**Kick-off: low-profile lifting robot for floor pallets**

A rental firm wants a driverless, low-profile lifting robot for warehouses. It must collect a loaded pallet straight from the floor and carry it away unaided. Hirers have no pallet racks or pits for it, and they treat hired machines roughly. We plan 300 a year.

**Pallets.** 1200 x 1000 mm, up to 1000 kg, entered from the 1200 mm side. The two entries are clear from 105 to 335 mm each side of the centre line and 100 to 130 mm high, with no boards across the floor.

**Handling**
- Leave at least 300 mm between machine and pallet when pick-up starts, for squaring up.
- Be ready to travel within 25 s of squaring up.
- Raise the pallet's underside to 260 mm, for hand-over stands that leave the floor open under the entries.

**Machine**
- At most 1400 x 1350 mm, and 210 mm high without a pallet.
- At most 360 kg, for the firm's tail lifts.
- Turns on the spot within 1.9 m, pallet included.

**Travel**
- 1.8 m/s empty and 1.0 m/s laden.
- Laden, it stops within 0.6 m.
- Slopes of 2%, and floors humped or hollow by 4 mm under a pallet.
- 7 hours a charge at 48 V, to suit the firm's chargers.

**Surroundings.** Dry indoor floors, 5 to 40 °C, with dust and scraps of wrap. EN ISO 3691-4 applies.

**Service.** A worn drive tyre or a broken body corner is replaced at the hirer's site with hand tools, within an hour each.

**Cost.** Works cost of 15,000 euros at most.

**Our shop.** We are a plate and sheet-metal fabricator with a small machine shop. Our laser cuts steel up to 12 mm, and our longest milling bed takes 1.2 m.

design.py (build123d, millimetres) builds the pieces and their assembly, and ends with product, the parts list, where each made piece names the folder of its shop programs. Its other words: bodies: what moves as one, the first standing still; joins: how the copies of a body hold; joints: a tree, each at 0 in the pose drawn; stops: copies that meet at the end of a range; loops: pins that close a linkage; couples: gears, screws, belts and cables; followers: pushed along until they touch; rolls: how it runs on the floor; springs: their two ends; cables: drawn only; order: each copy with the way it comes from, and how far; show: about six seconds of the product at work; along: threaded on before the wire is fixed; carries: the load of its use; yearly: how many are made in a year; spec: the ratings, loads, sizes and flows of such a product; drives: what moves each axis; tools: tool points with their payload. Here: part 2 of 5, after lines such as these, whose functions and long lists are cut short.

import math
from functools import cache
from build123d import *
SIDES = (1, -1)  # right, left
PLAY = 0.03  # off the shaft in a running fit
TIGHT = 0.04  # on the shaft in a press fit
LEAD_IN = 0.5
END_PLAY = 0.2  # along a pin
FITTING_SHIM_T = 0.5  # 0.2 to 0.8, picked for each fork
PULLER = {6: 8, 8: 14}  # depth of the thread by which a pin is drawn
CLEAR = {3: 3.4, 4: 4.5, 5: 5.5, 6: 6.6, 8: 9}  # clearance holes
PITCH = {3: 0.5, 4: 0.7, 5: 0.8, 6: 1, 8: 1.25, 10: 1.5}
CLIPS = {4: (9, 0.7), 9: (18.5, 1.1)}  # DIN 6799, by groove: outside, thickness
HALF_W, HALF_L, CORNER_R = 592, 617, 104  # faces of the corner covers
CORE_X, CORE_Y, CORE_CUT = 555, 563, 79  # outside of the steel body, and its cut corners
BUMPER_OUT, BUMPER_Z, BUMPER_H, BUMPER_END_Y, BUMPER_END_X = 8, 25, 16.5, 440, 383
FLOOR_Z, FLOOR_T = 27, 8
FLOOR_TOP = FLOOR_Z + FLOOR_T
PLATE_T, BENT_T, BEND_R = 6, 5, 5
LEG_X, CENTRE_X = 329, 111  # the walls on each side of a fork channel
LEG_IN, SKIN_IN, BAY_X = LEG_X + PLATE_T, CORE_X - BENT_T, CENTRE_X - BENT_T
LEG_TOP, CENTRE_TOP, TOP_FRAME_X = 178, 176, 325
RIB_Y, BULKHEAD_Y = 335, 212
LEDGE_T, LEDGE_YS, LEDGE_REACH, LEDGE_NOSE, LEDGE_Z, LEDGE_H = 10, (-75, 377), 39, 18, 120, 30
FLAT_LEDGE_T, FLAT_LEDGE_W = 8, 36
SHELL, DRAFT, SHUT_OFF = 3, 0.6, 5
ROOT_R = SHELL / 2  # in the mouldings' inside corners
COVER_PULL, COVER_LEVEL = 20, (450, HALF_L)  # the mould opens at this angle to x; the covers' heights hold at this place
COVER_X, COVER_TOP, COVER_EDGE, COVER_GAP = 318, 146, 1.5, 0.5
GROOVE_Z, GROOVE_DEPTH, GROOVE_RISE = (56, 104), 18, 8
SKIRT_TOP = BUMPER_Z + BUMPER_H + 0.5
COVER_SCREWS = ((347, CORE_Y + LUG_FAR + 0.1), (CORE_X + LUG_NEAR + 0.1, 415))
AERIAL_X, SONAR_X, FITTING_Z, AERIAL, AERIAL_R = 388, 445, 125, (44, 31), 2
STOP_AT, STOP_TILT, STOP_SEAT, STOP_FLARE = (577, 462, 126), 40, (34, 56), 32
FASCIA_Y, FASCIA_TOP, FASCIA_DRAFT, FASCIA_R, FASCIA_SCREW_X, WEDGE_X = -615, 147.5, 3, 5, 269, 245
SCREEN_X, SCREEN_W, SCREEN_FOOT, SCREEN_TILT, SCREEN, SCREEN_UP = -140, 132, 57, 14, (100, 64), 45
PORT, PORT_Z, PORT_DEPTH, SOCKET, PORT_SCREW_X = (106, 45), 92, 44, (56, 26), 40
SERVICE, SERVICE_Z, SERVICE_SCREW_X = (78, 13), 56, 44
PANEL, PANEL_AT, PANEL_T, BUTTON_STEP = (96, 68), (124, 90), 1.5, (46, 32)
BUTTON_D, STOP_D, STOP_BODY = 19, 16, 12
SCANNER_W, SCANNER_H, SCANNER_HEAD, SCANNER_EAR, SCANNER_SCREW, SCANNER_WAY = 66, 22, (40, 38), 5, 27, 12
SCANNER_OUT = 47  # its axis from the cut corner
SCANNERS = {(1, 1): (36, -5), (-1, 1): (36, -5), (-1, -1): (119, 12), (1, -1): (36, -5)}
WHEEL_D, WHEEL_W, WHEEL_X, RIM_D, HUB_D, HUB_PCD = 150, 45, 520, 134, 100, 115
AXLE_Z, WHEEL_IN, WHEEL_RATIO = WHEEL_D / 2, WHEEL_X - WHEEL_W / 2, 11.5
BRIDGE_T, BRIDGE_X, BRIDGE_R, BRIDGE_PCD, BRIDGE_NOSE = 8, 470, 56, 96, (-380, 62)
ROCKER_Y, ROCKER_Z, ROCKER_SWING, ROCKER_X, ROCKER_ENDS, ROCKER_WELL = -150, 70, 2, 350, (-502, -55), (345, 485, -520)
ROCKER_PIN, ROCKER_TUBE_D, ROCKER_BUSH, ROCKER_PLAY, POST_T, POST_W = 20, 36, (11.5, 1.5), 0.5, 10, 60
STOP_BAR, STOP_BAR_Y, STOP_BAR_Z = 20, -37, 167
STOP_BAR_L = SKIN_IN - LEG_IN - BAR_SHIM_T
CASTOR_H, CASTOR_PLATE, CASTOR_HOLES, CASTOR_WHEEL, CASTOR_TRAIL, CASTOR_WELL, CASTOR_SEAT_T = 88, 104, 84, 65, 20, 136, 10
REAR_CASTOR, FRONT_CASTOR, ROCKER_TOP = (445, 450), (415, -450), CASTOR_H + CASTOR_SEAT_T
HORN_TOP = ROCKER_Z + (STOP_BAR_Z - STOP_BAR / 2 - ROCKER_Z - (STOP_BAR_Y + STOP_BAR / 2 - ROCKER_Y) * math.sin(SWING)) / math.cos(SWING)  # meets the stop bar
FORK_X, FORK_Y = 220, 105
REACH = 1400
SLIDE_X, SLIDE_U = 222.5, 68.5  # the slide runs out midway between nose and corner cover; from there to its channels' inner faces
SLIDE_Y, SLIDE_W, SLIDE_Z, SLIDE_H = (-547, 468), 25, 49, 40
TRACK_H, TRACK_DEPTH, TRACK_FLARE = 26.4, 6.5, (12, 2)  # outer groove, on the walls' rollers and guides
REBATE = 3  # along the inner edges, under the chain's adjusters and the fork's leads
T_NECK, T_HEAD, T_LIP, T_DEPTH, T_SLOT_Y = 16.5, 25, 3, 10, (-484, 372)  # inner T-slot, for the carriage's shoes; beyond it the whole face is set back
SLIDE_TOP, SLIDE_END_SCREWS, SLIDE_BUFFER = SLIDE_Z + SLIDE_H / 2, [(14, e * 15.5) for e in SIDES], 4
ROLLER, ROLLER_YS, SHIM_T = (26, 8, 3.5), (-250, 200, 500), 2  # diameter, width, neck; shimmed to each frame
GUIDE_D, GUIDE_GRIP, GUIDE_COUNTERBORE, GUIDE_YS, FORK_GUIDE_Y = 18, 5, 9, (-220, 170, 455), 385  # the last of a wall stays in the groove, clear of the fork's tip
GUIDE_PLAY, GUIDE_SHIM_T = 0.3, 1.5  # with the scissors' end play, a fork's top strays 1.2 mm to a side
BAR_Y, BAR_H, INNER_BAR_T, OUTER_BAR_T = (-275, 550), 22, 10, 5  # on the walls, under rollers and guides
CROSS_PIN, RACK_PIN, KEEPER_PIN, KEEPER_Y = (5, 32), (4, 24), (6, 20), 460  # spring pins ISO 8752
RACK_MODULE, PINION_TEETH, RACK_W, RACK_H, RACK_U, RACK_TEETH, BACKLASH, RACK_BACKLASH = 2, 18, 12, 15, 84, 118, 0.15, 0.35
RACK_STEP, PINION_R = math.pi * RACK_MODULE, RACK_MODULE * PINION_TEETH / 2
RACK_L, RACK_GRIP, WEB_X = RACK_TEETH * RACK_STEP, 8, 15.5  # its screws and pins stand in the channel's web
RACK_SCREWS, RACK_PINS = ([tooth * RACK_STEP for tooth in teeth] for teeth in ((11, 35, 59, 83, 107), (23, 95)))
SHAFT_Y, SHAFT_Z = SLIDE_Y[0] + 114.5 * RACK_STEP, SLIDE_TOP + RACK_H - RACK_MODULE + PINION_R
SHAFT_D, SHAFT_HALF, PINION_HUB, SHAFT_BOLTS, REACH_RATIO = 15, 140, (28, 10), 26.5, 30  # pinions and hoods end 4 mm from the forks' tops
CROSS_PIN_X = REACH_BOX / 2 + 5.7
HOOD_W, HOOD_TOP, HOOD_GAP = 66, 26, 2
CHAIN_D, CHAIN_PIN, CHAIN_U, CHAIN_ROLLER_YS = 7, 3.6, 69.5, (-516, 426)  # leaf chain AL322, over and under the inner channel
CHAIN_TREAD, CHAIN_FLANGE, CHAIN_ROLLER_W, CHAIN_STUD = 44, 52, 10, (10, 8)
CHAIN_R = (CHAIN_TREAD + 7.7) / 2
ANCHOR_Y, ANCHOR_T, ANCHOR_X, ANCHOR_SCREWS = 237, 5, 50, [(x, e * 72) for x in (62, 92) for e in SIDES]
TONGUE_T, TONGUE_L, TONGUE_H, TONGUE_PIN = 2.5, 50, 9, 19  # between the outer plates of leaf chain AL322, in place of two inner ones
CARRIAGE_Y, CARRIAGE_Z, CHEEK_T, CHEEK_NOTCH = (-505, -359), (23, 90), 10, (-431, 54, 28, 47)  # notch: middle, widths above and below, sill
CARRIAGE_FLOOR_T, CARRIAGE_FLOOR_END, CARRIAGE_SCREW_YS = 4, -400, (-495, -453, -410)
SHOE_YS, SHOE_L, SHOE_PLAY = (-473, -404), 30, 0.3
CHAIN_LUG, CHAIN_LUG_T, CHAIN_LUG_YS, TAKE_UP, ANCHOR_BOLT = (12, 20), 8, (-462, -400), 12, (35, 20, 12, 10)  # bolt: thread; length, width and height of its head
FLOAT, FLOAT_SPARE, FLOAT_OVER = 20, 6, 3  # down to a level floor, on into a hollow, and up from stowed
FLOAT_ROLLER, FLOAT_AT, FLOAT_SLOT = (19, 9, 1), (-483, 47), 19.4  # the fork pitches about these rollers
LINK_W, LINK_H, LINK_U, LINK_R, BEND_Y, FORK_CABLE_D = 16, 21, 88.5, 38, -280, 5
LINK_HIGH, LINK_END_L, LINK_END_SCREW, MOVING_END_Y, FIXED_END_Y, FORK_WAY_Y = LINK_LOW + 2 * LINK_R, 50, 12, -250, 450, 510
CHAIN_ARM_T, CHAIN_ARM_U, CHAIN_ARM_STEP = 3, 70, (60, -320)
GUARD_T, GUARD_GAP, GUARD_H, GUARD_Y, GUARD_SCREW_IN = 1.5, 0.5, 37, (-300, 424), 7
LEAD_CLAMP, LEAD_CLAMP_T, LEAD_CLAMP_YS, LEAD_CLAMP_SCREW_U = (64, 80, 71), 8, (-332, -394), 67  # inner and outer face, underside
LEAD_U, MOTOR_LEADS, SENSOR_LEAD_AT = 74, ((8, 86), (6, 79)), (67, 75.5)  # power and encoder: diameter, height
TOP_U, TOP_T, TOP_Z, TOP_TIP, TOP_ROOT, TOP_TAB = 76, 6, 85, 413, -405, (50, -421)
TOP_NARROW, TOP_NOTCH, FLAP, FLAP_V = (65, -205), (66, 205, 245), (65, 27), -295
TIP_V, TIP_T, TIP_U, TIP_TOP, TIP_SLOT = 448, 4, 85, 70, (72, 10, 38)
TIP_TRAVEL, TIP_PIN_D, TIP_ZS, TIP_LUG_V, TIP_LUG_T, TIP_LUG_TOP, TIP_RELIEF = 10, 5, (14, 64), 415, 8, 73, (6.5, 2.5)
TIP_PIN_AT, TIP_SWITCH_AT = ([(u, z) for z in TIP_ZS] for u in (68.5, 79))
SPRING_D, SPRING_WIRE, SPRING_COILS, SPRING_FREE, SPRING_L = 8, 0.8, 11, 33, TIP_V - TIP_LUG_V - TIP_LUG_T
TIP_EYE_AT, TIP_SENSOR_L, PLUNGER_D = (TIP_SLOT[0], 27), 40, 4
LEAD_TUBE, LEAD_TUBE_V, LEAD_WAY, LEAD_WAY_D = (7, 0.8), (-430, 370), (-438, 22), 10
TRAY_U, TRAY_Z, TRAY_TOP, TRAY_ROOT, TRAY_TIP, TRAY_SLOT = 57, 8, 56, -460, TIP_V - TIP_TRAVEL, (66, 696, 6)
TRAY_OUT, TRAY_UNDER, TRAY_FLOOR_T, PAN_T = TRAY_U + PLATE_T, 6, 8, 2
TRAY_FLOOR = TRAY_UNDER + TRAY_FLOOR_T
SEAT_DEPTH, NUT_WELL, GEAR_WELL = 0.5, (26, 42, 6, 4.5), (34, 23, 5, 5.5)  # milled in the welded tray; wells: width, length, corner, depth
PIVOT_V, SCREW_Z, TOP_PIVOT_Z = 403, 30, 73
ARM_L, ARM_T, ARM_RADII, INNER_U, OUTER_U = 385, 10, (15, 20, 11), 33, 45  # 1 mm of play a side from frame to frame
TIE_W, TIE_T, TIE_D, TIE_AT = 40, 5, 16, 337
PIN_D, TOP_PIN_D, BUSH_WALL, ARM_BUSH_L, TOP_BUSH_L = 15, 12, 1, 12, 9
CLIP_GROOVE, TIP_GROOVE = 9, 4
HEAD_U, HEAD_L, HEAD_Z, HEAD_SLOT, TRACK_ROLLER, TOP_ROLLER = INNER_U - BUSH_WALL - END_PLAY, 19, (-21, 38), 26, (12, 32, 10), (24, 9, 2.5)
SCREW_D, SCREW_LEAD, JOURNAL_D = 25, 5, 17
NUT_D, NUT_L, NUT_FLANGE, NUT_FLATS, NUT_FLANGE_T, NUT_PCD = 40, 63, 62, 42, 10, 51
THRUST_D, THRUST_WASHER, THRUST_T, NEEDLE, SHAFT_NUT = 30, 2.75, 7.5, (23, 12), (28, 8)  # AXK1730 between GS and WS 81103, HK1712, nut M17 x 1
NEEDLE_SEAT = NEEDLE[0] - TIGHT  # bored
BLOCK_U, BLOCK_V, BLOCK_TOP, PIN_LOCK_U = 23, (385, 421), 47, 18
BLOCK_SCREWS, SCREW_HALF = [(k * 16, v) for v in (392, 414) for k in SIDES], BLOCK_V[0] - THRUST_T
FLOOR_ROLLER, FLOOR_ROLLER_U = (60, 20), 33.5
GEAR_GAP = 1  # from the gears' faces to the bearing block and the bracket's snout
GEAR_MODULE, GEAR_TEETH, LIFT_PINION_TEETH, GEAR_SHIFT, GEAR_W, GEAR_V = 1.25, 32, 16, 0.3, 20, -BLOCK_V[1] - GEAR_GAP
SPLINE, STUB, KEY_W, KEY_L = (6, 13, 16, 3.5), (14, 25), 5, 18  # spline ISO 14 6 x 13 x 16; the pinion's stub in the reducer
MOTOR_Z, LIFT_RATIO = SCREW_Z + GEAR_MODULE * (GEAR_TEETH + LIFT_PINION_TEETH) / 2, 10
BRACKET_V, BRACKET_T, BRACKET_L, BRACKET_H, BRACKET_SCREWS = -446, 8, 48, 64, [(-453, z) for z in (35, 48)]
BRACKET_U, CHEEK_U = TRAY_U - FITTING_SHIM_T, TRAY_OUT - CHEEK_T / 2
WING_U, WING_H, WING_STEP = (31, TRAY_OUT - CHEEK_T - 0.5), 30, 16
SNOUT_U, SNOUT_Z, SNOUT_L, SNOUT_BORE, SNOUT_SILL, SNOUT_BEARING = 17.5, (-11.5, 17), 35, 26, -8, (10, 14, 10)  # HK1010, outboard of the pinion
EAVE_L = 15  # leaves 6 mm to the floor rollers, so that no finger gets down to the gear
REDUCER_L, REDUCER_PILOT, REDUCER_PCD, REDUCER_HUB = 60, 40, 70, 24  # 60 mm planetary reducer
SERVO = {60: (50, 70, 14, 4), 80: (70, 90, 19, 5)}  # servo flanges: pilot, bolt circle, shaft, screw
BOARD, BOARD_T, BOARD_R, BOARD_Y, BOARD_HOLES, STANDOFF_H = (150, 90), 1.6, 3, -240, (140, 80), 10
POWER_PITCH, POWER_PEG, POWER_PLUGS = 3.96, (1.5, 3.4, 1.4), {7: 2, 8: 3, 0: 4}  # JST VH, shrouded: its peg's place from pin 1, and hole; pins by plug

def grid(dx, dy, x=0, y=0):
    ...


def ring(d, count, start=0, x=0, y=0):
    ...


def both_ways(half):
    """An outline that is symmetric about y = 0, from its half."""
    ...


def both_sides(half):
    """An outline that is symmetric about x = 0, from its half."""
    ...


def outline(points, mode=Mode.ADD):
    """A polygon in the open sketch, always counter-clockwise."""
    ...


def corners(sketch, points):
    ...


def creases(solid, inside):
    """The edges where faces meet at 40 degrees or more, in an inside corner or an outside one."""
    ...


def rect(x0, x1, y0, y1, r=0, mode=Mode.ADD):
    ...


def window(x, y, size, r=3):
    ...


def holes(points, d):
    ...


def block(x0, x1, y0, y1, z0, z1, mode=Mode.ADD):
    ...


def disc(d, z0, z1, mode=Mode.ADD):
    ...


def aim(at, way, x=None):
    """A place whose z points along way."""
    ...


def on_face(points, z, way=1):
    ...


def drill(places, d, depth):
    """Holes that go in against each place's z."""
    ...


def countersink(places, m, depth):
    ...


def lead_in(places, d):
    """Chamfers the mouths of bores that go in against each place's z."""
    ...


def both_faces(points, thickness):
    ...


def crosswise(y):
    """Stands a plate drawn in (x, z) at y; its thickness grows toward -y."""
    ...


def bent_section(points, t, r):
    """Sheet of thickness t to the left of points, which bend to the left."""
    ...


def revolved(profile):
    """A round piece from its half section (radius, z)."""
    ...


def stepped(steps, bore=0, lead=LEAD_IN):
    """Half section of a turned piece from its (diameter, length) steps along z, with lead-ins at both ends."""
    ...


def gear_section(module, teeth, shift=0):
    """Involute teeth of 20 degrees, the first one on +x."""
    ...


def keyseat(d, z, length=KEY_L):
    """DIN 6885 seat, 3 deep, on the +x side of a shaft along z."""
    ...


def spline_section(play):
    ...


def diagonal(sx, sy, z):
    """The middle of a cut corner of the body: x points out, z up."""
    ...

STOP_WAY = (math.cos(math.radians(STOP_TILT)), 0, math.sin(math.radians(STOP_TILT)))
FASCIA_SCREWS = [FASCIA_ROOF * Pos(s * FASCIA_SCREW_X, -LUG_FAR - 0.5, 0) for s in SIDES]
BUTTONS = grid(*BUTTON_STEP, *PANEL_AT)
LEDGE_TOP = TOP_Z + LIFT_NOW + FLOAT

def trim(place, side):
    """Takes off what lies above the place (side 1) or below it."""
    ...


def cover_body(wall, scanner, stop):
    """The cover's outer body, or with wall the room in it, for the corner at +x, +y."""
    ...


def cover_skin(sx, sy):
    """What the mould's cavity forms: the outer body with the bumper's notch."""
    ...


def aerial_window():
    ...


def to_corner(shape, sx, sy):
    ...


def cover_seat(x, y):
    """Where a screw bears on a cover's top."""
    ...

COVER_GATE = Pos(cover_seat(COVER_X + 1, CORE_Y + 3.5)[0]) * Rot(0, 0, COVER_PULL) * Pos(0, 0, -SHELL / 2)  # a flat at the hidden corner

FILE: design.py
def cover_rooms(sx, sy):
    """What the mould's core forms: the room in the cover, that of the steel body, and the slot through which a scanner's head stands."""
    scanner = SCANNERS.get((sx, sy))
    with BuildPart() as steel:
        with BuildSketch():
            x, y = CORE_X + COVER_GAP, CORE_Y + COVER_GAP
            outline([(0, 0), (x, 0), (x, y - CORE_CUT), (x - CORE_CUT, y), (0, y)])
        extrude(amount=LEG_TOP)
    rooms = [cover_body(SHELL, scanner, sx != sy), steel.part]
    if scanner:
        foot, shift = scanner
        under = Pos((diagonal(1, 1, foot + SCANNER_H - 2 * SHELL) * Pos(SCANNER_OUT, shift)).position) * Rot(0, 0, COVER_PULL)
        with BuildPart() as slot:
            with BuildSketch(Plane(under)):
                Circle(SCANNER_HEAD[0] / 2 + 1)
                outline(both_ways([(1.5, SCANNER_HEAD[0] / 2 + 0.9), (-2 * SCANNER_OUT, SCANNER_HEAD[0] / 2 + 6)]))
            extrude(amount=SCANNER_HEAD[1])
            trim(under * Pos(0, 0, 6 * SHELL) * Rot(0, SHUT_OFF, 0), 1)
        rooms.append(slot.part)
    return rooms


def cover_moulding(sx, sy):
    with BuildPart() as moulding:
        add(cover_skin(sx, sy))
        for room in cover_rooms(sx, sy):
            add(room, mode=Mode.SUBTRACT)
        with Locations(COVER_GATE * Pos(-5, 0, 0)):
            Box(10, 20, 20, mode=Mode.SUBTRACT)
        if sy < 0:
            add(aerial_window(), mode=Mode.SUBTRACT)
    return moulding.part


def corner_cover(sx, sy):
    with BuildPart() as cover:
        add(cover_moulding(sx, sy))
        drill([aim(*cover_seat(x, y)) for x, y in COVER_SCREWS], CLEAR[5], SHELL + 1)
        if sx != sy:
            drill([aim(STOP_AT, STOP_WAY)], STOP_D + 0.2, SHELL)
        if sy < 0:
            drill([aim((SONAR_X, HALF_L, FITTING_Z), (0, 1, 0))], BUTTON_D + 0.2, SHELL)
    return to_corner(cover.part, sx, sy).solid()


def make_front_right_cover():
    return corner_cover(1, -1)


def make_front_left_cover():
    return corner_cover(-1, -1)


def make_rear_right_cover():
    return corner_cover(1, 1)


def make_rear_left_cover():
    return corner_cover(-1, 1)


def fascia_body(wall, past=0):
    """The fascia's outer body, or with wall the room in it, running past its trimmed edges."""
    face, back, half = FASCIA_Y + wall, past - CORE_Y - COVER_GAP, COVER_X - COVER_GAP + past
    draft, tilt = math.tan(math.radians(FASCIA_DRAFT)), math.radians(SCREEN_TILT)
    roof = lambda y: FASCIA_TOP + (y + CORE_Y) * draft - wall / math.cos(math.radians(FASCIA_DRAFT))
    with BuildPart() as recess:
        with BuildSketch(Plane.YZ):
            slope = lambda z: (FASCIA_Y + wall / math.cos(tilt) + (z - SCREEN_FOOT) * math.tan(tilt), z)
            outline([slope(SKIRT_TOP), slope(LEG_TOP), (FASCIA_Y - 20, LEG_TOP), (FASCIA_Y - 20, SKIRT_TOP)])
        extrude(amount=COVER_X, both=True)
        with BuildSketch(Plane.XY):
            with Locations((SCREEN_X, FASCIA_Y)):
                outline(both_sides([(SCREEN_W / 2 + wall + 40 * draft, -20), (SCREEN_W / 2 + wall - 80 * draft, 40)]))
        extrude(amount=LEG_TOP, mode=Mode.INTERSECT)
    with BuildPart() as wedge:  # the covers' groove runs out in the fascia
        with BuildSketch(Plane.YZ):
            low, high = GROOVE_Z[0] - wall, GROOVE_Z[1] + wall
            outline([(FASCIA_Y - 1, low), (FASCIA_Y + 40, low + 40 * GROOVE_RISE / GROOVE_DEPTH), (FASCIA_Y + 40, high - 6), (FASCIA_Y - 1, high)])
        extrude(amount=half + 1)
        with BuildSketch(Plane.XY):
            run = lambda x: (x, face + (x - WEDGE_X) * (GROOVE_DEPTH - 2) / (COVER_X - WEDGE_X))
            outline([run(WEDGE_X - 20), run(half + 1), (half + 1, FASCIA_Y - 20), (WEDGE_X - 20, FASCIA_Y - 20)])
        extrude(amount=LEG_TOP, mode=Mode.INTERSECT)
        mirror(about=Plane.YZ)
    with BuildPart() as body:
        with BuildSketch(Plane.YZ) as section:
            outline([(face, SKIRT_TOP - past), (back, SKIRT_TOP - past), (back, roof(back)), (face, roof(face))])
            fillet(corners(section, [(face, roof(face))]), FASCIA_R - wall)
        extrude(amount=half, both=True)
        with BuildSketch():
            outline(both_sides([(half, back), (half - 0.6, FASCIA_Y)]))
        extrude(amount=LEG_TOP, mode=Mode.INTERSECT)
        add([recess.part, wedge.part], mode=Mode.SUBTRACT)
        fillet([e for e in creases(body.solid(), inside=not wall) if abs(e.center().X) < half - 1 and e.center().Y < back - 1 and e.center().Z > SKIRT_TOP], ROOT_R)
    return body.part


def fascia_openings():
    """(x, z, size, corner radius) of the screen's window, the charging port and the service sockets."""
    lean = math.cos(math.radians(SCREEN_TILT))
    return [(SCREEN_X, SCREEN_FOOT + SCREEN_UP * lean, SCREEN, 3.5), (0, PORT_Z, PORT, 3.5), (0, SERVICE_Z, SERVICE, 3.5)]


def fascia_moulding():
    with BuildPart() as fascia:
        add(fascia_body(0))
        add(fascia_body(SHELL, 2), mode=Mode.SUBTRACT)
        with BuildSketch(Plane.XZ.offset(CORE_Y)):
            for x, z, size, r in fascia_openings():
                with Locations((x, z)):
                    RectangleRounded(*size, r)
            with Locations(*BUTTONS):
                Circle((BUTTON_D + 0.2) / 2)
            with Locations(*[(s * SERVICE_SCREW_X, SERVICE_Z) for s in SIDES]):
                Circle(CLEAR[3] / 2)
        extrude(amount=HALF_L - CORE_Y, mode=Mode.SUBTRACT)
    return fascia.part


def make_fascia():
    with BuildPart() as fascia:
        add(fascia_moulding())
        drill(FASCIA_SCREWS, CLEAR[5], SHELL + 1)
    return fascia.part


def make_button_panel():
    with BuildPart() as panel:
        with BuildSketch():
            with Locations(PANEL_AT):
                RectangleRounded(*PANEL, 10)
            holes(BUTTONS, BUTTON_D + 0.2)
        extrude(amount=PANEL_T)
    return panel.part


def port_body():
    """Its mouth lies on z = 0 and it reaches back toward -z."""
    with BuildPart() as body:
        with BuildSketch():
            RectangleRounded(PORT[0] + 2 * SHELL, PORT[1] + 2 * SHELL, 3.5 + SHELL)
        extrude(amount=PORT_DEPTH, dir=(0, 0, -1), taper=1)
        fillet(body.edges().group_by(Axis.Z)[0], 2)
        with BuildSketch():
            RectangleRounded(PORT[0] + 24, PORT[1] + 2 * SHELL + 4, 4)
        extrude(amount=-SHELL)
        fillet(creases(body.solid(), inside=True), ROOT_R)
    return body.part


def make_port_housing():
    with BuildPart() as housing:
        add(port_body())
        with BuildSketch():
            RectangleRounded(*PORT, 3.5)
        extrude(amount=PORT_DEPTH - SHELL, dir=(0, 0, -1), taper=1, mode=Mode.SUBTRACT)
        fillet(housing.edges().filter_by_position(Axis.Z, SHELL - PORT_DEPTH - 0.01, SHELL - PORT_DEPTH + 0.01), ROOT_R)
        with BuildSketch():
            RectangleRounded(SOCKET[0] + 0.6, SOCKET[1] + 0.6, 4)
            with Locations(*[(s * PORT_SCREW_X, 0) for s in SIDES]):
                Circle(2.5)
        extrude(amount=-PORT_DEPTH, mode=Mode.SUBTRACT)
    return housing.part


def bumper(x0):
    """Switching strip round the corner at +x, +y, from x0 on."""
    with BuildPart() as strip:
        for grow, mode in ((BUMPER_OUT, Mode.ADD), (-BUMPER_OUT, Mode.SUBTRACT)):
            with BuildSketch(Plane.XY.offset(BUMPER_Z)):
                RectangleRounded(2 * (HALF_W + grow), 2 * (HALF_L + grow), CORNER_R + grow)
            extrude(amount=BUMPER_H, mode=mode)
            if mode == Mode.ADD:
                fillet(strip.edges().filter_by(Plane.XY), 6)
        block(x0, 2 * HALF_W, BUMPER_END_Y, 2 * HALF_L, 0, LEG_TOP, Mode.INTERSECT)
    return strip.part


def make_front_bumper():
    return bumper(-2 * HALF_W)


def make_rear_right_bumper():
    return bumper(BUMPER_END_X)


def make_rear_left_bumper():
    return mirror(bumper(BUMPER_END_X), Plane.YZ)


# ---------------------------------------------------------------- drive wheels and rockers

def make_wheel_bridge():
    """The rocker's web, drawn in (y, z)."""
    (pilot, pcd, _, m), front, horn = SERVO[80], ROCKER_ENDS[0], (STOP_BAR_Y - STOP_BAR / 2, STOP_BAR_Y + STOP_BAR / 2)
    with BuildPart() as bridge:
        with BuildSketch():
            outline([(front, ROCKER_TOP), (front, BRIDGE_NOSE[1]), BRIDGE_NOSE, (ROCKER_Y - POST_W / 2, FLOOR_TOP), (0, FLOOR_TOP), (0, ROCKER_TOP),
                     (horn[1], HORN_TOP), (horn[0], HORN_TOP), (horn[0] - 40, ROCKER_TOP)])
            with Locations((0, AXLE_Z)):
                Circle(BRIDGE_R)
            holes([(ROCKER_Y, ROCKER_Z)], ROCKER_TUBE_D + 0.2)
            holes([(0, AXLE_Z)], pilot)
            holes(ring(pcd, 4, 45, 0, AXLE_Z), CLEAR[m])
            holes(ring(BRIDGE_PCD, 4, 0, 0, AXLE_Z), CLEAR[6])
        extrude(amount=BRIDGE_T)
        lead_in(both_faces([(0, AXLE_Z)], BRIDGE_T), pilot)
    return bridge.part


def make_rocker_plate():
    (front, back), tail = ROCKER_ENDS, ROCKER_Y + ROCKER_TUBE_D / 2
    with BuildPart() as plate:
        with BuildSketch():
            outline([(BRIDGE_X, front), (BRIDGE_X, back), (BRIDGE_X - 20, back), (ROCKER_X, tail), (ROCKER_X, front)])
            holes(grid(CASTOR_HOLES, CASTOR_HOLES, *FRONT_CASTOR), 8)
            rect(ROCKER_X + 22, BRIDGE_X - 26, 16 - RIB_Y, ROCKER_Y - 44, 20, Mode.SUBTRACT)
        extrude(amount=CASTOR_SEAT_T)
    return plate.part


ROCKER_TUBE_X = LEG_IN + POST_T + ROCKER_BUSH[1] + ROCKER_PLAY
ROCKER_TUBE_L = LEG_IN + SKIN_IN - 2 * ROCKER_TUBE_X
ROCKER_TUBE_PROFILE = stepped([(ROCKER_TUBE_D, ROCKER_TUBE_L)])
ROCKER_PIN_PROFILE = stepped([(ROCKER_PIN - PLAY, SKIN_IN - LEG_IN - 2)], lead=1)
ROCKER_SET = aim((ROCKER_TUBE_D / 2, 0, ROCKER_TUBE_L / 2), (1, 0, 0))


def make_rocker_tube():
    with BuildPart() as tube:
        add(revolved(ROCKER_TUBE_PROFILE))
        drill(on_face([(0, 0)], ROCKER_TUBE_L), ROCKER_PIN, ROCKER_TUBE_L)
        lead_in(both_faces([(0, 0)], ROCKER_TUBE_L), ROCKER_PIN)
        drill([ROCKER_SET], 8, ROCKER_TUBE_D / 2)
    return tube.part


def puller_thread(m, z):
    """In the end of a pin at z."""
    drill(on_face([(0, 0)], z), m, PULLER[m])
    drill(on_face([(0, 0)], z), round(m - PITCH[m] + 0.01, 1), PULLER[m] + 2.5 * PITCH[m])


def make_rocker_pin():
    """With the forks run out it is drawn into their channel by its thread, and the rocker drops out with its wheel."""
    with BuildPart() as pin:
        add(revolved(ROCKER_PIN_PROFILE))
        puller_thread(8, ROCKER_PIN_PROFILE[-1][1])
    return pin.part


def make_stop_bar():
    """It ties a leg's walls over the wheel, and stops the wheel's rise."""
    with BuildPart() as bar:
        with BuildSketch():
            Rectangle(STOP_BAR, STOP_BAR)
        extrude(amount=STOP_BAR_L)
        ends = both_faces([(0, 0)], STOP_BAR_L)
        drill(ends, 6, 14)
        drill(ends, 5, 17)
    return bar.part


RIM_PROFILE = stepped([(RIM_D, WHEEL_W)], HUB_D + 0.1)
RIM_GRIP, RIM_COUNTERBORE = 32, 10  # under and round the screws' heads


def make_rim():
    with BuildPart() as rim:
        add(revolved(RIM_PROFILE))
        drill(on_face(ring(HUB_PCD, 8), WHEEL_W), CLEAR[5], WHEEL_W)
        drill(on_face(ring(HUB_PCD, 8), WHEEL_W), RIM_COUNTERBORE, WHEEL_W - RIM_GRIP)
    return rim.part


def make_tyre():
    with BuildPart() as tyre:
        disc(WHEEL_D, 1, WHEEL_W - 1)
        fillet(tyre.edges().filter_by(GeomType.CIRCLE), 4)
        disc(RIM_D, 0, WHEEL_W, Mode.SUBTRACT)
    return tyre.part


# ---------------------------------------------------------------- reach

def track_groove():
    """Flared at both ends, where the walls' rollers and guides run in."""
    (y0, y1), (run, flare), half = SLIDE_Y, TRACK_FLARE, TRACK_H / 2
    with BuildSketch(Plane.YZ.offset(SLIDE_W)) as groove:
        outline(both_ways([(y0, half + flare), (y0 + run, half), (y1 - run, half), (y1, half + flare)]))
    return groove.sketch


def t_slot(height, depth=0):
    with BuildSketch(Plane.YZ.offset(depth)) as slot:
        rect(T_SLOT_Y[0] - height, T_SLOT_Y[1] + height, -height / 2, height / 2)
    return slot.sketch


def make_slide_channel():
    """Its inner face lies on x = 0. It is drilled alike from above and below, so that one piece serves both hands."""
    inside = lambda ys: [aim((T_DEPTH, y, 0), (-1, 0, 0)) for y in ys]
    flanges = lambda ys: [aim((WEB_X, SLIDE_Y[0] + y, e * SLIDE_H / 2), (0, 0, e)) for y in ys for e in SIDES]
    tail = [aim((x, SLIDE_Y[0], z), (0, -1, 0)) for x, z in SLIDE_END_SCREWS]
    with BuildPart() as channel:
        block(0, SLIDE_W, *SLIDE_Y, -SLIDE_H / 2, SLIDE_H / 2)
        extrude(track_groove(), amount=TRACK_DEPTH, dir=(-1, 0, 0), mode=Mode.SUBTRACT)
        for ys in zip(SLIDE_Y, T_SLOT_Y):  # room for the chain's rollers
            block(0, T_DEPTH, *ys, -SLIDE_H, SLIDE_H, Mode.SUBTRACT)
        for e in SIDES:
            block(0, T_DEPTH, *SLIDE_Y, e * (SLIDE_H / 2 - REBATE), e * SLIDE_H / 2, Mode.SUBTRACT)
        for sketch, depth in ((t_slot(T_NECK), T_DEPTH), (t_slot(T_HEAD, T_LIP), T_DEPTH - T_LIP)):
            extrude(sketch, amount=depth, dir=(1, 0, 0), mode=Mode.SUBTRACT)
        countersink(flanges(RACK_SCREWS), 4, SLIDE_H / 2)
        for places, d in ((flanges(RACK_PINS), RACK_PIN[0]), (inside([KEEPER_Y]), KEEPER_PIN[0]), (inside(CHAIN_ROLLER_YS), CHAIN_STUD[0]), (inside([FORK_GUIDE_Y]), 5)):
            drill(places, d, SLIDE_H / 2)
        drill(tail, 5, 12)
        drill(tail, 4.2, 14.5)
    return channel.part


def make_slide_end():
    """It passes between the walls' rollers, and reaches down to meet the chain's anchor, which ends the stroke."""
    half = SLIDE_U + SLIDE_W - TRACK_DEPTH
    with BuildPart() as end:
        with BuildSketch():
            rect(-half, half, FLOOR_Z - ANCHOR_T, SLIDE_TOP + 3, 1)
            holes([(e * (SLIDE_U + x), SLIDE_Z + z) for e in SIDES for x, z in SLIDE_END_SCREWS], CLEAR[5])
        extrude(amount=PLATE_T)
    return end.part


def track_bar(thickness):
    """Drawn in (y, z)."""
    with BuildPart() as bar:
        with BuildSketch():
            rect(*BAR_Y, SLIDE_Z - BAR_H / 2, SLIDE_Z + BAR_H / 2, 2)
            holes([(y, SLIDE_Z) for y in ROLLER_YS], 8)
            holes([(y, SLIDE_Z) for y in GUIDE_YS], 5)
            holes([(ROCKER_Y, ROCKER_Z)], ROCKER_PIN + 10)  # the rocker's pin passes over it
        extrude(amount=thickness)
    return bar.part


def make_inner_track_bar():
    return track_bar(INNER_BAR_T)


def make_outer_track_bar():
    return track_bar(OUTER_BAR_T)


FASTENING_X = SLIDE_X - SLIDE_U - WEB_X  # of the rack's screws and pins


def make_rack():
    flank = math.tan(math.radians(20))
    wide, narrow = (RACK_STEP / 4 + RACK_BACKLASH / 2 + k * RACK_MODULE * flank for k in (1, -1.25))
    with BuildPart() as rack:
        with BuildSketch(Plane.YZ):
            top = [((k + 0.5) * RACK_STEP + dy, RACK_H - dz) for k in range(RACK_TEETH) for dy, dz in ((-wide, 0), (-narrow, 2.25 * RACK_MODULE), (narrow, 2.25 * RACK_MODULE), (wide, 0))]
            outline([(0, 0), (0, RACK_H), *top, (RACK_L, RACK_H), (RACK_L, 0)])
        extrude(amount=RACK_W / 2, both=True)
        screws, pins = (on_face([(FASTENING_X - FORK_X + RACK_U, y) for y in ys], 0, -1) for ys in (RACK_SCREWS, RACK_PINS))
        drill(screws, 4, RACK_GRIP - 1)
        drill(screws, 3.3, RACK_GRIP + 1)
        drill(pins, RACK_PIN[0], RACK_GRIP)
    return rack.part


PINION_PROFILE = stepped([(PINION_HUB[0], PINION_HUB[1]), (2 * PINION_R + 2 * RACK_MODULE, RACK_W)], SHAFT_D)
KEYWAY = 2.3  # DIN 6885, in the hub


def make_pinion():
    hub_d, hub_l = PINION_HUB
    with BuildPart() as pinion:
        extrude(gear_section(RACK_MODULE, PINION_TEETH), amount=hub_l + RACK_W, dir=(0, 0, 1))
        add(revolved(PINION_PROFILE), mode=Mode.INTERSECT)
        block(0, SHAFT_D / 2 + KEYWAY, -KEY_W / 2, KEY_W / 2, 0, hub_l + RACK_W, Mode.SUBTRACT)
        drill([aim((-hub_d / 2, 0, hub_l / 2), (-1, 0, 0))], 5, hub_d / 2)
    return pinion.part


SHAFT_START, SHAFT_KEY = 2, SHAFT_HALF - 13
SHAFT_PROFILE = stepped([(SHAFT_D - PLAY, SHAFT_HALF - SHAFT_START)])


def make_pinion_shaft():
    with BuildPart() as shaft:
        add(revolved(SHAFT_PROFILE))
        extrude(keyseat(SHAFT_D, SHAFT_KEY), amount=KEY_W, mode=Mode.SUBTRACT)
        drill([aim((SHAFT_D / 2, 0, CROSS_PIN_X - SHAFT_START), (1, 0, 0))], CROSS_PIN[0], SHAFT_D)
    return shaft.part


def make_pinion_hood():
    """z runs along the shaft from the centre tray's wall; y is up."""
    r, low = PINION_R + RACK_MODULE + HOOD_GAP, SLIDE_TOP + RACK_H + HOOD_GAP - SHAFT_Z
    with BuildPart() as hood:
        with BuildSketch() as face:
            rect(-HOOD_W / 2, HOOD_W / 2, low, HOOD_TOP)
            fillet(face.vertices().group_by(Axis.Y)[-1], 12)
            holes([(0, 0)], 2 * r)
            rect(-r, r, low, 0, mode=Mode.SUBTRACT)
        extrude(amount=SHAFT_HALF - CENTRE_X)
        seats = on_face([(e * SHAFT_BOLTS, 0) for e in SIDES], 0, -1)
        drill(seats, 5, 12)
        drill(seats, 4.2, 15)
    return hood.part


OUTER_GAP, INNER_GAP = (SLIDE_U - TRAY_OUT + e * (SLIDE_X - FORK_X) for e in SIDES)  # between the fork's tray and a channel
GUIDE_T, LONG_GUIDE_T = (gap + T_DEPTH - GUIDE_PLAY for gap in (INNER_GAP, OUTER_GAP))


def guide_profile(length):
    return stepped([(GUIDE_D, length)], CLEAR[5], 1.5)


def side_guide(length):
    """On the walls it runs in a slide's groove; on a slide it runs along the fork's tray."""
    with BuildPart() as guide:
        add(revolved(guide_profile(length)))
        drill(on_face([(0, 0)], length), GUIDE_COUNTERBORE, length - GUIDE_GRIP)
    return guide.part


def make_side_guide():
    return side_guide(GUIDE_T)


def make_long_side_guide():
    return side_guide(LONG_GUIDE_T)


TONGUE_X = FORK_X - CHAIN_U - TONGUE_T / 2


def make_chain_anchor():
    half = ANCHOR_Y - SLIDE_Y[0] - REACH / 2
    with BuildPart() as anchor:
        with BuildSketch():
            rect(ANCHOR_X, SLIDE_X - SLIDE_U - T_DEPTH, -half, half, 2)
            rect(ANCHOR_X, TONGUE_X, -10, 10)
        extrude(amount=ANCHOR_T)
        countersink(on_face(ANCHOR_SCREWS, 0, -1), 6, ANCHOR_T)
    return anchor.part


def make_chain_tongue():
    """Both leaf chains are pinned to it; drawn in (y, z)."""
    with BuildPart() as tongue:
        with BuildSketch():
            with Locations((0, SLIDE_Z - CHAIN_R)):
                RectangleRounded(TONGUE_L, TONGUE_H, 3)
            holes([(e * TONGUE_PIN, SLIDE_Z - CHAIN_R) for e in SIDES], CHAIN_PIN)
        extrude(amount=TONGUE_T)
    return tongue.part

def make_carriage_cheek():
    """Drawn in (y, z). The fork's roller floats in its slot. The motor's leads pass the outer cheek's notch; the inner one's is room for a spanner."""
    (y0, y1), (low, high), (middle, wide, narrow, sill), (v, z) = CARRIAGE_Y, CARRIAGE_Z, CHEEK_NOTCH, FLOAT_AT
    lowest, highest = z - FLOAT_SPARE - FLOAT_ROLLER[0] / 2, z + FLOAT + FLOAT_OVER + FLOAT_ROLLER[0] / 2
    with BuildPart() as cheek:
        with BuildSketch():
            rect(y0, y1, low, high, 1)
            with Locations((middle, 0)):
                outline(both_sides([(narrow / 2, sill), (wide / 2, sill + 15), (wide / 2, high)]), Mode.SUBTRACT)
            with Locations((FORK_Y + v, (lowest + highest) / 2)):
                SlotOverall(highest - lowest, FLOAT_SLOT, rotation=90, mode=Mode.SUBTRACT)
            holes([(y, SLIDE_Z) for y in SHOE_YS], CLEAR[8])
        extrude(amount=CHEEK_T)
        feet = [aim((y, low, CHEEK_T / 2), (0, -1, 0)) for y in CARRIAGE_SCREW_YS]
        drill(feet, 5, 10)
        drill(feet, 4.2, 12.5)
    return cheek.part


CARRIAGE_SCREWS = [(e * CHEEK_U, y) for e in SIDES for y in CARRIAGE_SCREW_YS]


def make_carriage_floor():
    """Through the cheeks and their shoes it ties the slide's two channels together."""
    with BuildPart() as floor:
        with BuildSketch():
            rect(-TRAY_OUT - 2, TRAY_OUT + 2, CARRIAGE_Y[0], CARRIAGE_FLOOR_END, 3)
        extrude(amount=CARRIAGE_FLOOR_T)
        countersink(on_face(CARRIAGE_SCREWS, 0, -1), 5, CARRIAGE_FLOOR_T)
    return floor.part


SHOE_NECK, SHOE_HEAD = T_NECK - 1, T_HEAD - 0.4


def shoe_heights(gap):
    """Of its neck and its head, over the cheek."""
    return gap + T_LIP + SHOE_PLAY, gap + T_DEPTH - SHOE_PLAY


def shoe(gap):
    """x lies along the T-slot, and z points away from the cheek."""
    stem, top = shoe_heights(gap)
    with BuildPart() as piece:
        with BuildSketch(Plane.YZ):
            outline(both_sides([(SHOE_NECK / 2, 0), (SHOE_NECK / 2, stem), (SHOE_HEAD / 2, stem), (SHOE_HEAD / 2, top)]))
        extrude(amount=SHOE_L / 2, both=True)
        drill(on_face([(0, 0)], top), 8, top)
    return piece.part


def make_inner_shoe():
    return shoe(INNER_GAP)


def make_outer_shoe():
    return shoe(OUTER_GAP)


def make_chain_lug():
    low = SLIDE_H / 2 + 0.5 - CHAIN_R
    with BuildPart() as lug:
        with BuildSketch():
            rect(TRAY_OUT, TRAY_OUT + CHAIN_LUG[0], low, low + CHAIN_LUG[1], 1)
            holes([(CHAIN_U, 0)], CLEAR[6])
        extrude(amount=CHAIN_LUG_T)
    return lug.part


LINK_END_SCREWS = [(0, e * LINK_END_SCREW) for e in SIDES]


def make_chain_arm():
    """It leads the energy chain's moving end, past the chain's bend, and carries the leads' clamps."""
    root, edge, near, far = CARRIAGE_FLOOR_END, LINK_U - LINK_W / 2 - 1, MOVING_END_Y - LINK_END_L / 2, MOVING_END_Y + LINK_END_L / 2
    step_u, step_y = CHAIN_ARM_STEP
    with BuildPart() as arm:
        with BuildSketch() as plan:
            outline([(TRAY_OUT - CHEEK_T, root), (edge, root), (edge, near), (LINK_U + LINK_W / 2, near), (LINK_U + LINK_W / 2, far), (CHAIN_ARM_U, far),
                     (CHAIN_ARM_U, step_y), (step_u, step_y), (step_u, CARRIAGE_Y[1]), (TRAY_OUT - CHEEK_T, CARRIAGE_Y[1])])
            fillet(plan.vertices(), 2)
            holes([(LINK_U, MOVING_END_Y + y) for x, y in LINK_END_SCREWS], 3)
        extrude(amount=CHAIN_ARM_T)
        drill(on_face([(LEAD_CLAMP_SCREW_U, y) for y in LEAD_CLAMP_YS], CHAIN_ARM_T), CLEAR[3], CHAIN_ARM_T)
    return arm.part


def make_lead_clamp():
    """Drawn in (u, z). Under the chain's arm it holds the motor's leads over the channel; the sensors' lead snaps into its side."""
    (near, far, low), top = LEAD_CLAMP, CARRIAGE_Z[1]
    with BuildPart() as clamp:
        with BuildSketch():
            rect(near, far, low, top)
            for d, z in MOTOR_LEADS:
                holes([(LEAD_U, z)], d)
                rect(LEAD_U - d / 2, LEAD_U + d / 2, z, top, mode=Mode.SUBTRACT)
            holes([SENSOR_LEAD_AT], FORK_CABLE_D)
            window(near, SENSOR_LEAD_AT[1], (2 * (SENSOR_LEAD_AT[0] - near), FORK_CABLE_D - 1), 0)
        extrude(amount=LEAD_CLAMP_T)
        seat = [aim((LEAD_CLAMP_SCREW_U, top, LEAD_CLAMP_T / 2), (0, 1, 0))]
        drill(seat, 3, 8)
        drill(seat, 2.5, 9.5)
    return clamp.part


GUARD_MIDDLE, GUARD_TOP = sum(GUARD_Y) / 2, LEDGE_TOP - FLAT_LEDGE_T


def make_chain_guard():
    """Its lip stands between the energy chain's upper run and the fork's top. It is alike at both ends, so that one piece serves both hands."""
    lip, half = FORK_X + LINK_U - LINK_W / 2 - GUARD_GAP - GUARD_T, GUARD_Y[1] - GUARD_MIDDLE
    with BuildPart() as guard:
        section = bent_section([(LEG_X - 1, GUARD_TOP), (lip, GUARD_TOP), (lip, GUARD_TOP - GUARD_H)], GUARD_T, GUARD_T)
        extrude(crosswise(half) * section, amount=2 * half, dir=(0, -1, 0))
        with BuildSketch(Plane.XY.offset(GUARD_TOP)):
            with Locations(*[(LEG_X - GUARD_SCREW_IN, e * (y - GUARD_MIDDLE)) for y in LEDGE_YS for e in SIDES]):
                Circle(CLEAR[5] / 2)
            with Locations(*[(LEG_X, e * (STOP_BAR_Y - GUARD_MIDDLE)) for e in SIDES]):
                RectangleRounded(10, 16, 2)  # room for the stop bar's screw
        extrude(amount=-GUARD_T, mode=Mode.SUBTRACT)
    return guard.part


# ---------------------------------------------------------------- forks

def roller_window():
    """x points to the fork's end. It is round toward the middle, where the floor takes the block's pull."""
    reach, r = FLOOR_ROLLER[0] / 2 - 3, FLOOR_ROLLER[1] / 2 + 0.75
    with BuildSketch() as opening:
        rect(5 - reach, reach, -r, r)
        fillet(opening.vertices().group_by(Axis.X)[-1], 3)
        with Locations((5 - reach, 0)):
            Circle(r)
    return opening.sketch


def tray_floor_blank():
    opening = roller_window()
    with BuildPart() as blank:
        with BuildSketch():
            rect(-TRAY_U, TRAY_U, BRACKET_V - PLATE_T, TRAY_TIP - 1)
            window(0, 0, TRAY_SLOT[:2], TRAY_SLOT[2])
            with Locations(*[Pos(u, v) * Rot(0, 0, math.copysign(90, v)) for u, v in grid(2 * FLOOR_ROLLER_U, 2 * PIVOT_V)]):
                add(opening, mode=Mode.SUBTRACT)
        extrude(amount=TRAY_FLOOR_T)
    return blank.part


def tray_well(size, v):
    with BuildSketch(Plane.XY.offset(TRAY_FLOOR_T)) as well:
        with Locations((0, v)):
            RectangleRounded(*size[:3])
    return well.sketch


SEAT_L = BLOCK_V[1] - BLOCK_V[0] + 2
TRAY_WELLS = [*((NUT_WELL, e * (SCREW_HALF - 0.5 - NUT_WELL[1] / 2)) for e in SIDES), (GEAR_WELL, GEAR_V - GEAR_W / 2 - 0.5)]


def make_tray_floor():
    """The slot for the crossheads ends well short of the rollers' windows, so the floor runs on unbroken under each bearing block."""
    with BuildPart() as floor:
        add(tray_floor_blank())
        for e in SIDES:
            block(-FLOOR_ROLLER_U, FLOOR_ROLLER_U, e * PIVOT_V - SEAT_L / 2, e * PIVOT_V + SEAT_L / 2, TRAY_FLOOR_T - SEAT_DEPTH, TRAY_FLOOR_T, Mode.SUBTRACT)
        for size, v in TRAY_WELLS:
            extrude(tray_well(size, v), amount=-size[3], mode=Mode.SUBTRACT)
        countersink(on_face([(u, e * v) for e in SIDES for u, v in BLOCK_SCREWS], 0, -1), 6, TRAY_FLOOR_T)
    return floor.part


def make_belly_pan():
    """It is let into the floor's slot, and only keeps dirt from the ball screw."""
    width, length, r = TRAY_SLOT
    with BuildPart() as pan:
        with BuildSketch():
            RectangleRounded(width - 0.2, length - 0.2, r)
        extrude(amount=PAN_T)
    return pan.part


def tray_side(s):
    with BuildPart() as side:
        with BuildSketch():
            rect(TRAY_ROOT, TRAY_TIP, TRAY_Z, TRAY_TOP)
            holes([(e * PIVOT_V, SCREW_Z) for e in SIDES], PIN_D)
            holes([LEAD_WAY], LEAD_WAY_D)
        extrude(amount=PLATE_T)
        lead_in(on_face([(e * PIVOT_V, SCREW_Z) for e in SIDES], PLATE_T if s > 0 else 0, s), PIN_D)
        countersink(on_face(BRACKET_SCREWS, PLATE_T if s > 0 else 0, s), 5, PLATE_T)
    return side.part


def make_right_tray_side():
    return tray_side(1)


def make_left_tray_side():
    return tray_side(-1)


def make_tip_plate():
    with BuildPart() as plate:
        with BuildSketch():
            rect(-TIP_U, TIP_U, TRAY_Z, TIP_TOP, 3)
            for e in SIDES:
                window(e * TIP_SLOT[0], (TRAY_Z + TIP_TOP) / 2, TIP_SLOT[1:], 4)
                holes([(e * u, z) for u, z in TIP_PIN_AT], TIP_PIN_D + 0.1)
        extrude(amount=TIP_T)
    return plate.part


TIP_PIN_PROFILE = stepped([(TIP_PIN_D, TIP_V + TIP_T - TIP_LUG_V), (TIP_GROOVE, CLIPS[TIP_GROOVE][1] + 0.05), (TIP_PIN_D, 2)], lead=0.3)


def make_tip_pin():
    return revolved(TIP_PIN_PROFILE)


def make_tip_spring():
    with BuildPart() as spring:
        disc(SPRING_D, 0, SPRING_L)
        disc(SPRING_D - 2 * SPRING_WIRE, 0, SPRING_L, Mode.SUBTRACT)
    return spring.part


def tip_lug_blank():
    with BuildPart() as blank:
        with BuildSketch():
            rect(TRAY_OUT, TIP_U, TRAY_UNDER, TIP_LUG_TOP, 1)
        extrude(amount=TIP_LUG_T)
    return blank.part


def make_tip_lug():
    """The pins run in short lands, so the tip plate tilts 8 degrees without binding, and a touch anywhere trips the nearest switch."""
    with BuildPart() as lug:
        add(tip_lug_blank())
        drill(on_face(TIP_PIN_AT, TIP_LUG_T), CLEAR[TIP_PIN_D], TIP_LUG_T)
        drill(both_faces(TIP_PIN_AT, TIP_LUG_T), *TIP_RELIEF)
        drill(on_face([*TIP_SWITCH_AT, TIP_EYE_AT], TIP_LUG_T), 8, TIP_LUG_T)  # M8 x 1
    return lug.part


def make_lead_tube():
    d, wall = LEAD_TUBE
    with BuildPart() as tube:
        disc(d, *LEAD_TUBE_V)
        disc(d - 2 * wall, *LEAD_TUBE_V, Mode.SUBTRACT)
    return tube.part


def make_fork_top():
    (narrow, shoulder), (notch, v0, v1), (tab, tab_end) = TOP_NARROW, TOP_NOTCH, TOP_TAB
    with BuildPart() as top:
        with BuildSketch() as plan:
            outline(both_sides([(tab, tab_end), (tab, TOP_ROOT), (narrow, TOP_ROOT), (narrow, shoulder), (TOP_U, shoulder),
                                (TOP_U, v0), (notch, v0), (notch, v1), (TOP_U, v1), (TOP_U, TOP_TIP)]))
            fillet(plan.vertices(), 3)
            window(0, FLAP_V, FLAP)
        extrude(amount=TOP_T)
    return top.part


def make_top_rib():
    with BuildPart() as rib:
        with BuildSketch() as side:
            rect(-TOP_TIP, TOP_TIP, TRAY_TOP, TOP_Z)
            chamfer(side.vertices().group_by(Axis.Y)[0], 8)
            holes([(e * PIVOT_V, TOP_PIVOT_Z) for e in SIDES], TOP_PIN_D)
        extrude(amount=PLATE_T)
        lead_in(on_face([(e * PIVOT_V, TOP_PIVOT_Z) for e in SIDES], PLATE_T), TOP_PIN_D)
    return rib.part


def scissor_arm(bores):
    """Lower eye at the origin; bores: of the lower, middle and upper eye."""
    eyes = list(zip((0, ARM_L / 2, ARM_L), ARM_RADII))
    with BuildPart() as arm:
        with BuildSketch():
            for (x0, r0), (x1, r1) in zip(eyes, eyes[1:]):
                lean = math.asin((r0 - r1) / (x1 - x0))
                outline(both_ways([(x + r * math.sin(lean), r * math.cos(lean)) for x, r in ((x0, r0), (x1, r1))]))
            for x, r in eyes:
                with Locations((x, 0)):
                    Circle(r)
            for (x, _), d in zip(eyes, bores):
                holes([(x, 0)], d)
        extrude(amount=ARM_T)
        for (x, _), d in zip(eyes, bores):
            if d > TOP_PIN_D:
                lead_in(both_faces([(x, 0)], ARM_T), d)
    return arm.part


def make_inner_arm():
    with BuildPart() as arm:
        add(scissor_arm((PIN_D + 2 * BUSH_WALL, PIN_D, TOP_PIN_D + 2 * BUSH_WALL)))
        countersink(on_face([(TIE_AT, 0)], ARM_T), 6, ARM_T)
    return arm.part


def make_outer_arm():
    return scissor_arm((PIN_D + 2 * BUSH_WALL, PIN_D + 2 * BUSH_WALL, 8))


INNER_TIE_PROFILE, TIE_THREAD = stepped([(TIE_D, 2 * INNER_U)]), 12


def make_inner_tie():
    with BuildPart() as tie:
        add(revolved(INNER_TIE_PROFILE))
        ends = both_faces([(0, 0)], 2 * INNER_U)
        drill(ends, 6, TIE_THREAD)
        drill(ends, 5, TIE_THREAD + 3)
    return tie.part


def make_outer_tie():
    with BuildPart() as tie:
        with BuildSketch():
            RectangleRounded(2 * OUTER_U, TIE_W, 1)
        extrude(amount=TIE_T)
    return tie.part


NUT_BOLTS = ring(NUT_PCD, 2, 30) + ring(NUT_PCD, 2, -30)
TRUNNION = [(PIN_D - PLAY, OUTER_U - HEAD_U), (TRACK_ROLLER[0] + 0.01, TRACK_ROLLER[2])]  # for the inner arm and the track roller
TRUNNION_PROFILE, TRUNNION_ROOT = [(0, 0), (TRUNNION[0][0] / 2, 0), *stepped(TRUNNION, lead=0.3)[3:]], 1


def crosshead_face():
    """It drops over the screw, and slides along onto the nut."""
    with BuildSketch() as face:
        rect(-HEAD_U, HEAD_U, *HEAD_Z, 2)
        holes([(0, 0)], NUT_D + 0.2)
        rect(-HEAD_SLOT / 2, HEAD_SLOT / 2, HEAD_Z[0], 0, mode=Mode.SUBTRACT)
    return face.sketch


def make_crosshead():
    """z lies along the ball screw, from the face that bears on the nut's flange; x lies along the trunnions."""
    with BuildPart() as head:
        extrude(crosshead_face(), amount=HEAD_L)
        drill(on_face(NUT_BOLTS, HEAD_L), CLEAR[6], HEAD_L)
        with Locations(*[aim((e * HEAD_U, 0, HEAD_L / 2), (e, 0, 0)) for e in SIDES]):
            add(revolved(TRUNNION_PROFILE))
        fillet([rim for rim in head.edges().filter_by(GeomType.CIRCLE) if abs(abs(rim.arc_center.X) - HEAD_U) < 0.01], TRUNNION_ROOT)
    return head.part


def make_nut_shim():
    """Between nut and crosshead. A fork's pair is picked so that its two scissors close together: 0.05 mm here is 0.4 mm of height."""
    with BuildPart() as shim:
        extrude(crosshead_face(), amount=FITTING_SHIM_T)
        drill(on_face(NUT_BOLTS, FITTING_SHIM_T), CLEAR[6], FITTING_SHIM_T)
    return shim.part


def make_bearing_block():
    """z lies along the ball screw, from the inner face; y is up."""
    length, low, high = BLOCK_V[1] - BLOCK_V[0], TRAY_FLOOR - SEAT_DEPTH - SCREW_Z, BLOCK_TOP - SCREW_Z
    with BuildPart() as piece:
        with BuildSketch():
            rect(-BLOCK_U, BLOCK_U, low, high, 1)
            holes([(0, 0)], JOURNAL_D + 1)
        extrude(amount=length)
        drill(on_face([(0, 0)], length), NEEDLE_SEAT, NEEDLE[1] + 0.5)
        lead_in(on_face([(0, 0)], length), NEEDLE_SEAT)
        pin = PIVOT_V - BLOCK_V[0]
        drill([aim((BLOCK_U, 0, pin), (1, 0, 0))], PIN_D, 2 * BLOCK_U)
        lead_in([aim((e * BLOCK_U, 0, pin), (e, 0, 0)) for e in SIDES], PIN_D)
        drill([aim((e * PIN_LOCK_U, high, pin), (0, 1, 0)) for e in SIDES], 5, high)
        feet = [aim((u, low, v - BLOCK_V[0]), (0, -1, 0)) for u, v in BLOCK_SCREWS]
        drill(feet, 6, 12)
        drill(feet, 5, 14.5)
    return piece.part


SNOUT_WALL, SNOUT_SEAT, PILOT_DEPTH = GEAR_V + GEAR_GAP - BRACKET_V, SNOUT_BEARING[1] - TIGHT, 3.5


def make_motor_bracket():
    """z runs back from the plate's front face along the motor's axis; y is up. Its snout covers the pinion and bears its far end; its eave covers the gear."""
    low, wing = -BRACKET_H / 2, WING_H - BRACKET_H / 2
    with BuildPart() as bracket:
        with BuildSketch() as face:
            Rectangle(2 * BRACKET_U, BRACKET_H)
            fillet(face.vertices().group_by(Axis.Y)[-1], 7)
        extrude(amount=BRACKET_T)
        for e in SIDES:
            block(e * WING_U[0], e * BRACKET_U, low, wing, 0, WING_STEP)
            block(e * WING_U[0], e * WING_U[1], low, wing, 0, BRACKET_L)
        chamfer([edge for edge in bracket.edges().filter_by(Axis.Z).group_by(Axis.Y)[0] if abs(edge.center().X) > WING_U[1] + 1], 2 * LEAD_IN)
        with BuildSketch():
            rect(-SNOUT_U, SNOUT_U, *SNOUT_Z, 4)
        extrude(amount=-SNOUT_L)
        block(-SNOUT_U, SNOUT_U, low, SNOUT_SILL, -SNOUT_WALL, 0, Mode.SUBTRACT)
        block(-BRACKET_U, BRACKET_U, SNOUT_SILL, SNOUT_Z[1], -EAVE_L, 0)
        axis = on_face([(0, 0)], BRACKET_T)
        for d, depth in ((REDUCER_PILOT, PILOT_DEPTH), (SNOUT_BORE, BRACKET_T + SNOUT_WALL), (SNOUT_SEAT, BRACKET_T + SNOUT_L)):
            drill(axis, d, depth)
        lead_in(axis, REDUCER_PILOT)
        lead_in(on_face([(0, 0)], -SNOUT_L, -1), SNOUT_SEAT)
        countersink(on_face(ring(REDUCER_PCD, 4, 45), 0, -1), 5, BRACKET_T)
        drill([aim((WING_U[1], FLOAT_AT[1] - MOTOR_Z, BRACKET_V - FLOAT_AT[0]), (1, 0, 0))], 8, 2 * WING_U[1])
        sides = [aim((e * BRACKET_U, z - MOTOR_Z, BRACKET_V - v), (e, 0, 0)) for e in SIDES for v, z in BRACKET_SCREWS]
        drill(sides, 5, 12)
        drill(sides, 4.2, 15)
    return bracket.part


def make_bracket_shim():
    """Drawn in (v, z). It fills what the welded tray leaves beside the motor's bracket, and stands over the side to be gripped."""
    with BuildPart() as shim:
        with BuildSketch():
            rect(TRAY_ROOT, BRACKET_V, MOTOR_Z - BRACKET_H / 2, TRAY_TOP + 6, 2)
            holes(BRACKET_SCREWS, CLEAR[5])
        extrude(amount=FITTING_SHIM_T)
    return shim.part


GEAR_PROFILE, SPLINE_PLAY = stepped([(GEAR_MODULE * (GEAR_TEETH + 2 - 2 * GEAR_SHIFT), GEAR_W)], SPLINE[1]), 0.05


def make_lift_gear():
    with BuildPart() as gear:
        extrude(gear_section(GEAR_MODULE, GEAR_TEETH, -GEAR_SHIFT), amount=GEAR_W, dir=(0, 0, 1))
        add(revolved(GEAR_PROFILE), mode=Mode.INTERSECT)
        extrude(spline_section(SPLINE_PLAY), amount=GEAR_W, dir=(0, 0, 1), mode=Mode.SUBTRACT)
    return gear.part


STUB_START = REDUCER_L + 3 - STUB[1]  # from the motor's flange
TEETH_START = REDUCER_L + BRACKET_T + GEAR_V - GEAR_W - BRACKET_V - STUB_START
LIFT_PINION_PROFILE = stepped([(STUB[0] + 0.02, STUB[1]), (17, TEETH_START - STUB[1]), (GEAR_MODULE * (LIFT_PINION_TEETH + 2 + 2 * GEAR_SHIFT), GEAR_W), (SNOUT_BEARING[0] - 0.01, SNOUT_BEARING[2] + 1)])


def make_lift_pinion():
    with BuildPart() as pinion:
        extrude(gear_section(GEAR_MODULE, LIFT_PINION_TEETH, GEAR_SHIFT), amount=LIFT_PINION_PROFILE[-1][1], dir=(0, 0, 1))
        add(revolved(LIFT_PINION_PROFILE), mode=Mode.INTERSECT)
        extrude(keyseat(STUB[0], STUB[1] / 2), amount=KEY_W, mode=Mode.SUBTRACT)
    return pinion.part


BASE_PIN_IN = NEEDLE[0] / 2 + 1
BASE_PIN_PROFILE = stepped([(PIN_D - PLAY, TRAY_OUT - 0.5 - BASE_PIN_IN)])
CENTRE_PIN_PROFILE = stepped([(PIN_D - PLAY, 2 * (OUTER_U + ARM_T))])
TOP_GROOVE_W = CLIPS[CLIP_GROOVE][1] + 0.05
TOP_PIN_END, TOP_CLIP_U = [(TOP_PIN_D - PLAY, PLATE_T + END_PLAY), (CLIP_GROOVE, TOP_GROOVE_W)], TRAY_U - END_PLAY - TOP_GROOVE_W  # clipped inside the ribs, flush outside
TOP_PIN_PROFILE = stepped([*TOP_PIN_END, (TOP_PIN_D - PLAY, 2 * TOP_CLIP_U), *TOP_PIN_END[::-1]], lead=0.3)
SPACER_U = INNER_U + ARM_T + BUSH_WALL + END_PLAY
SPACER_PROFILE = stepped([(18, TOP_CLIP_U - SPACER_U)], TOP_PIN_D + 0.2)


def make_base_pin():
    """A screw through the bearing block stands in its cross hole; it is drawn by the thread in its outer end."""
    with BuildPart() as pin:
        add(revolved(BASE_PIN_PROFILE))
        drill([aim((PIN_D / 2, 0, PIN_LOCK_U - BASE_PIN_IN), (1, 0, 0))], CLEAR[5], PIN_D)
        puller_thread(6, BASE_PIN_PROFILE[-1][1])
    return pin.part


def make_centre_pin():
    return revolved(CENTRE_PIN_PROFILE)


def make_top_pin():
    return revolved(TOP_PIN_PROFILE)


def make_top_spacer():
    return revolved(SPACER_PROFILE)


def make_io_board():
    with BuildPart() as board:
        with BuildSketch():
            RectangleRounded(*BOARD, BOARD_R)
            holes(grid(*BOARD_HOLES), 3.2)
            for n, pins in POWER_PLUGS.items():
                (x, y), (aside, outward, d) = BOARD_PLUGS[n], POWER_PEG
                holes([(x - math.copysign(POWER_PITCH * (pins - 1) / 2 + aside, y), y + math.copysign(outward, y))], d)
        extrude(amount=BOARD_T)
    return board.part
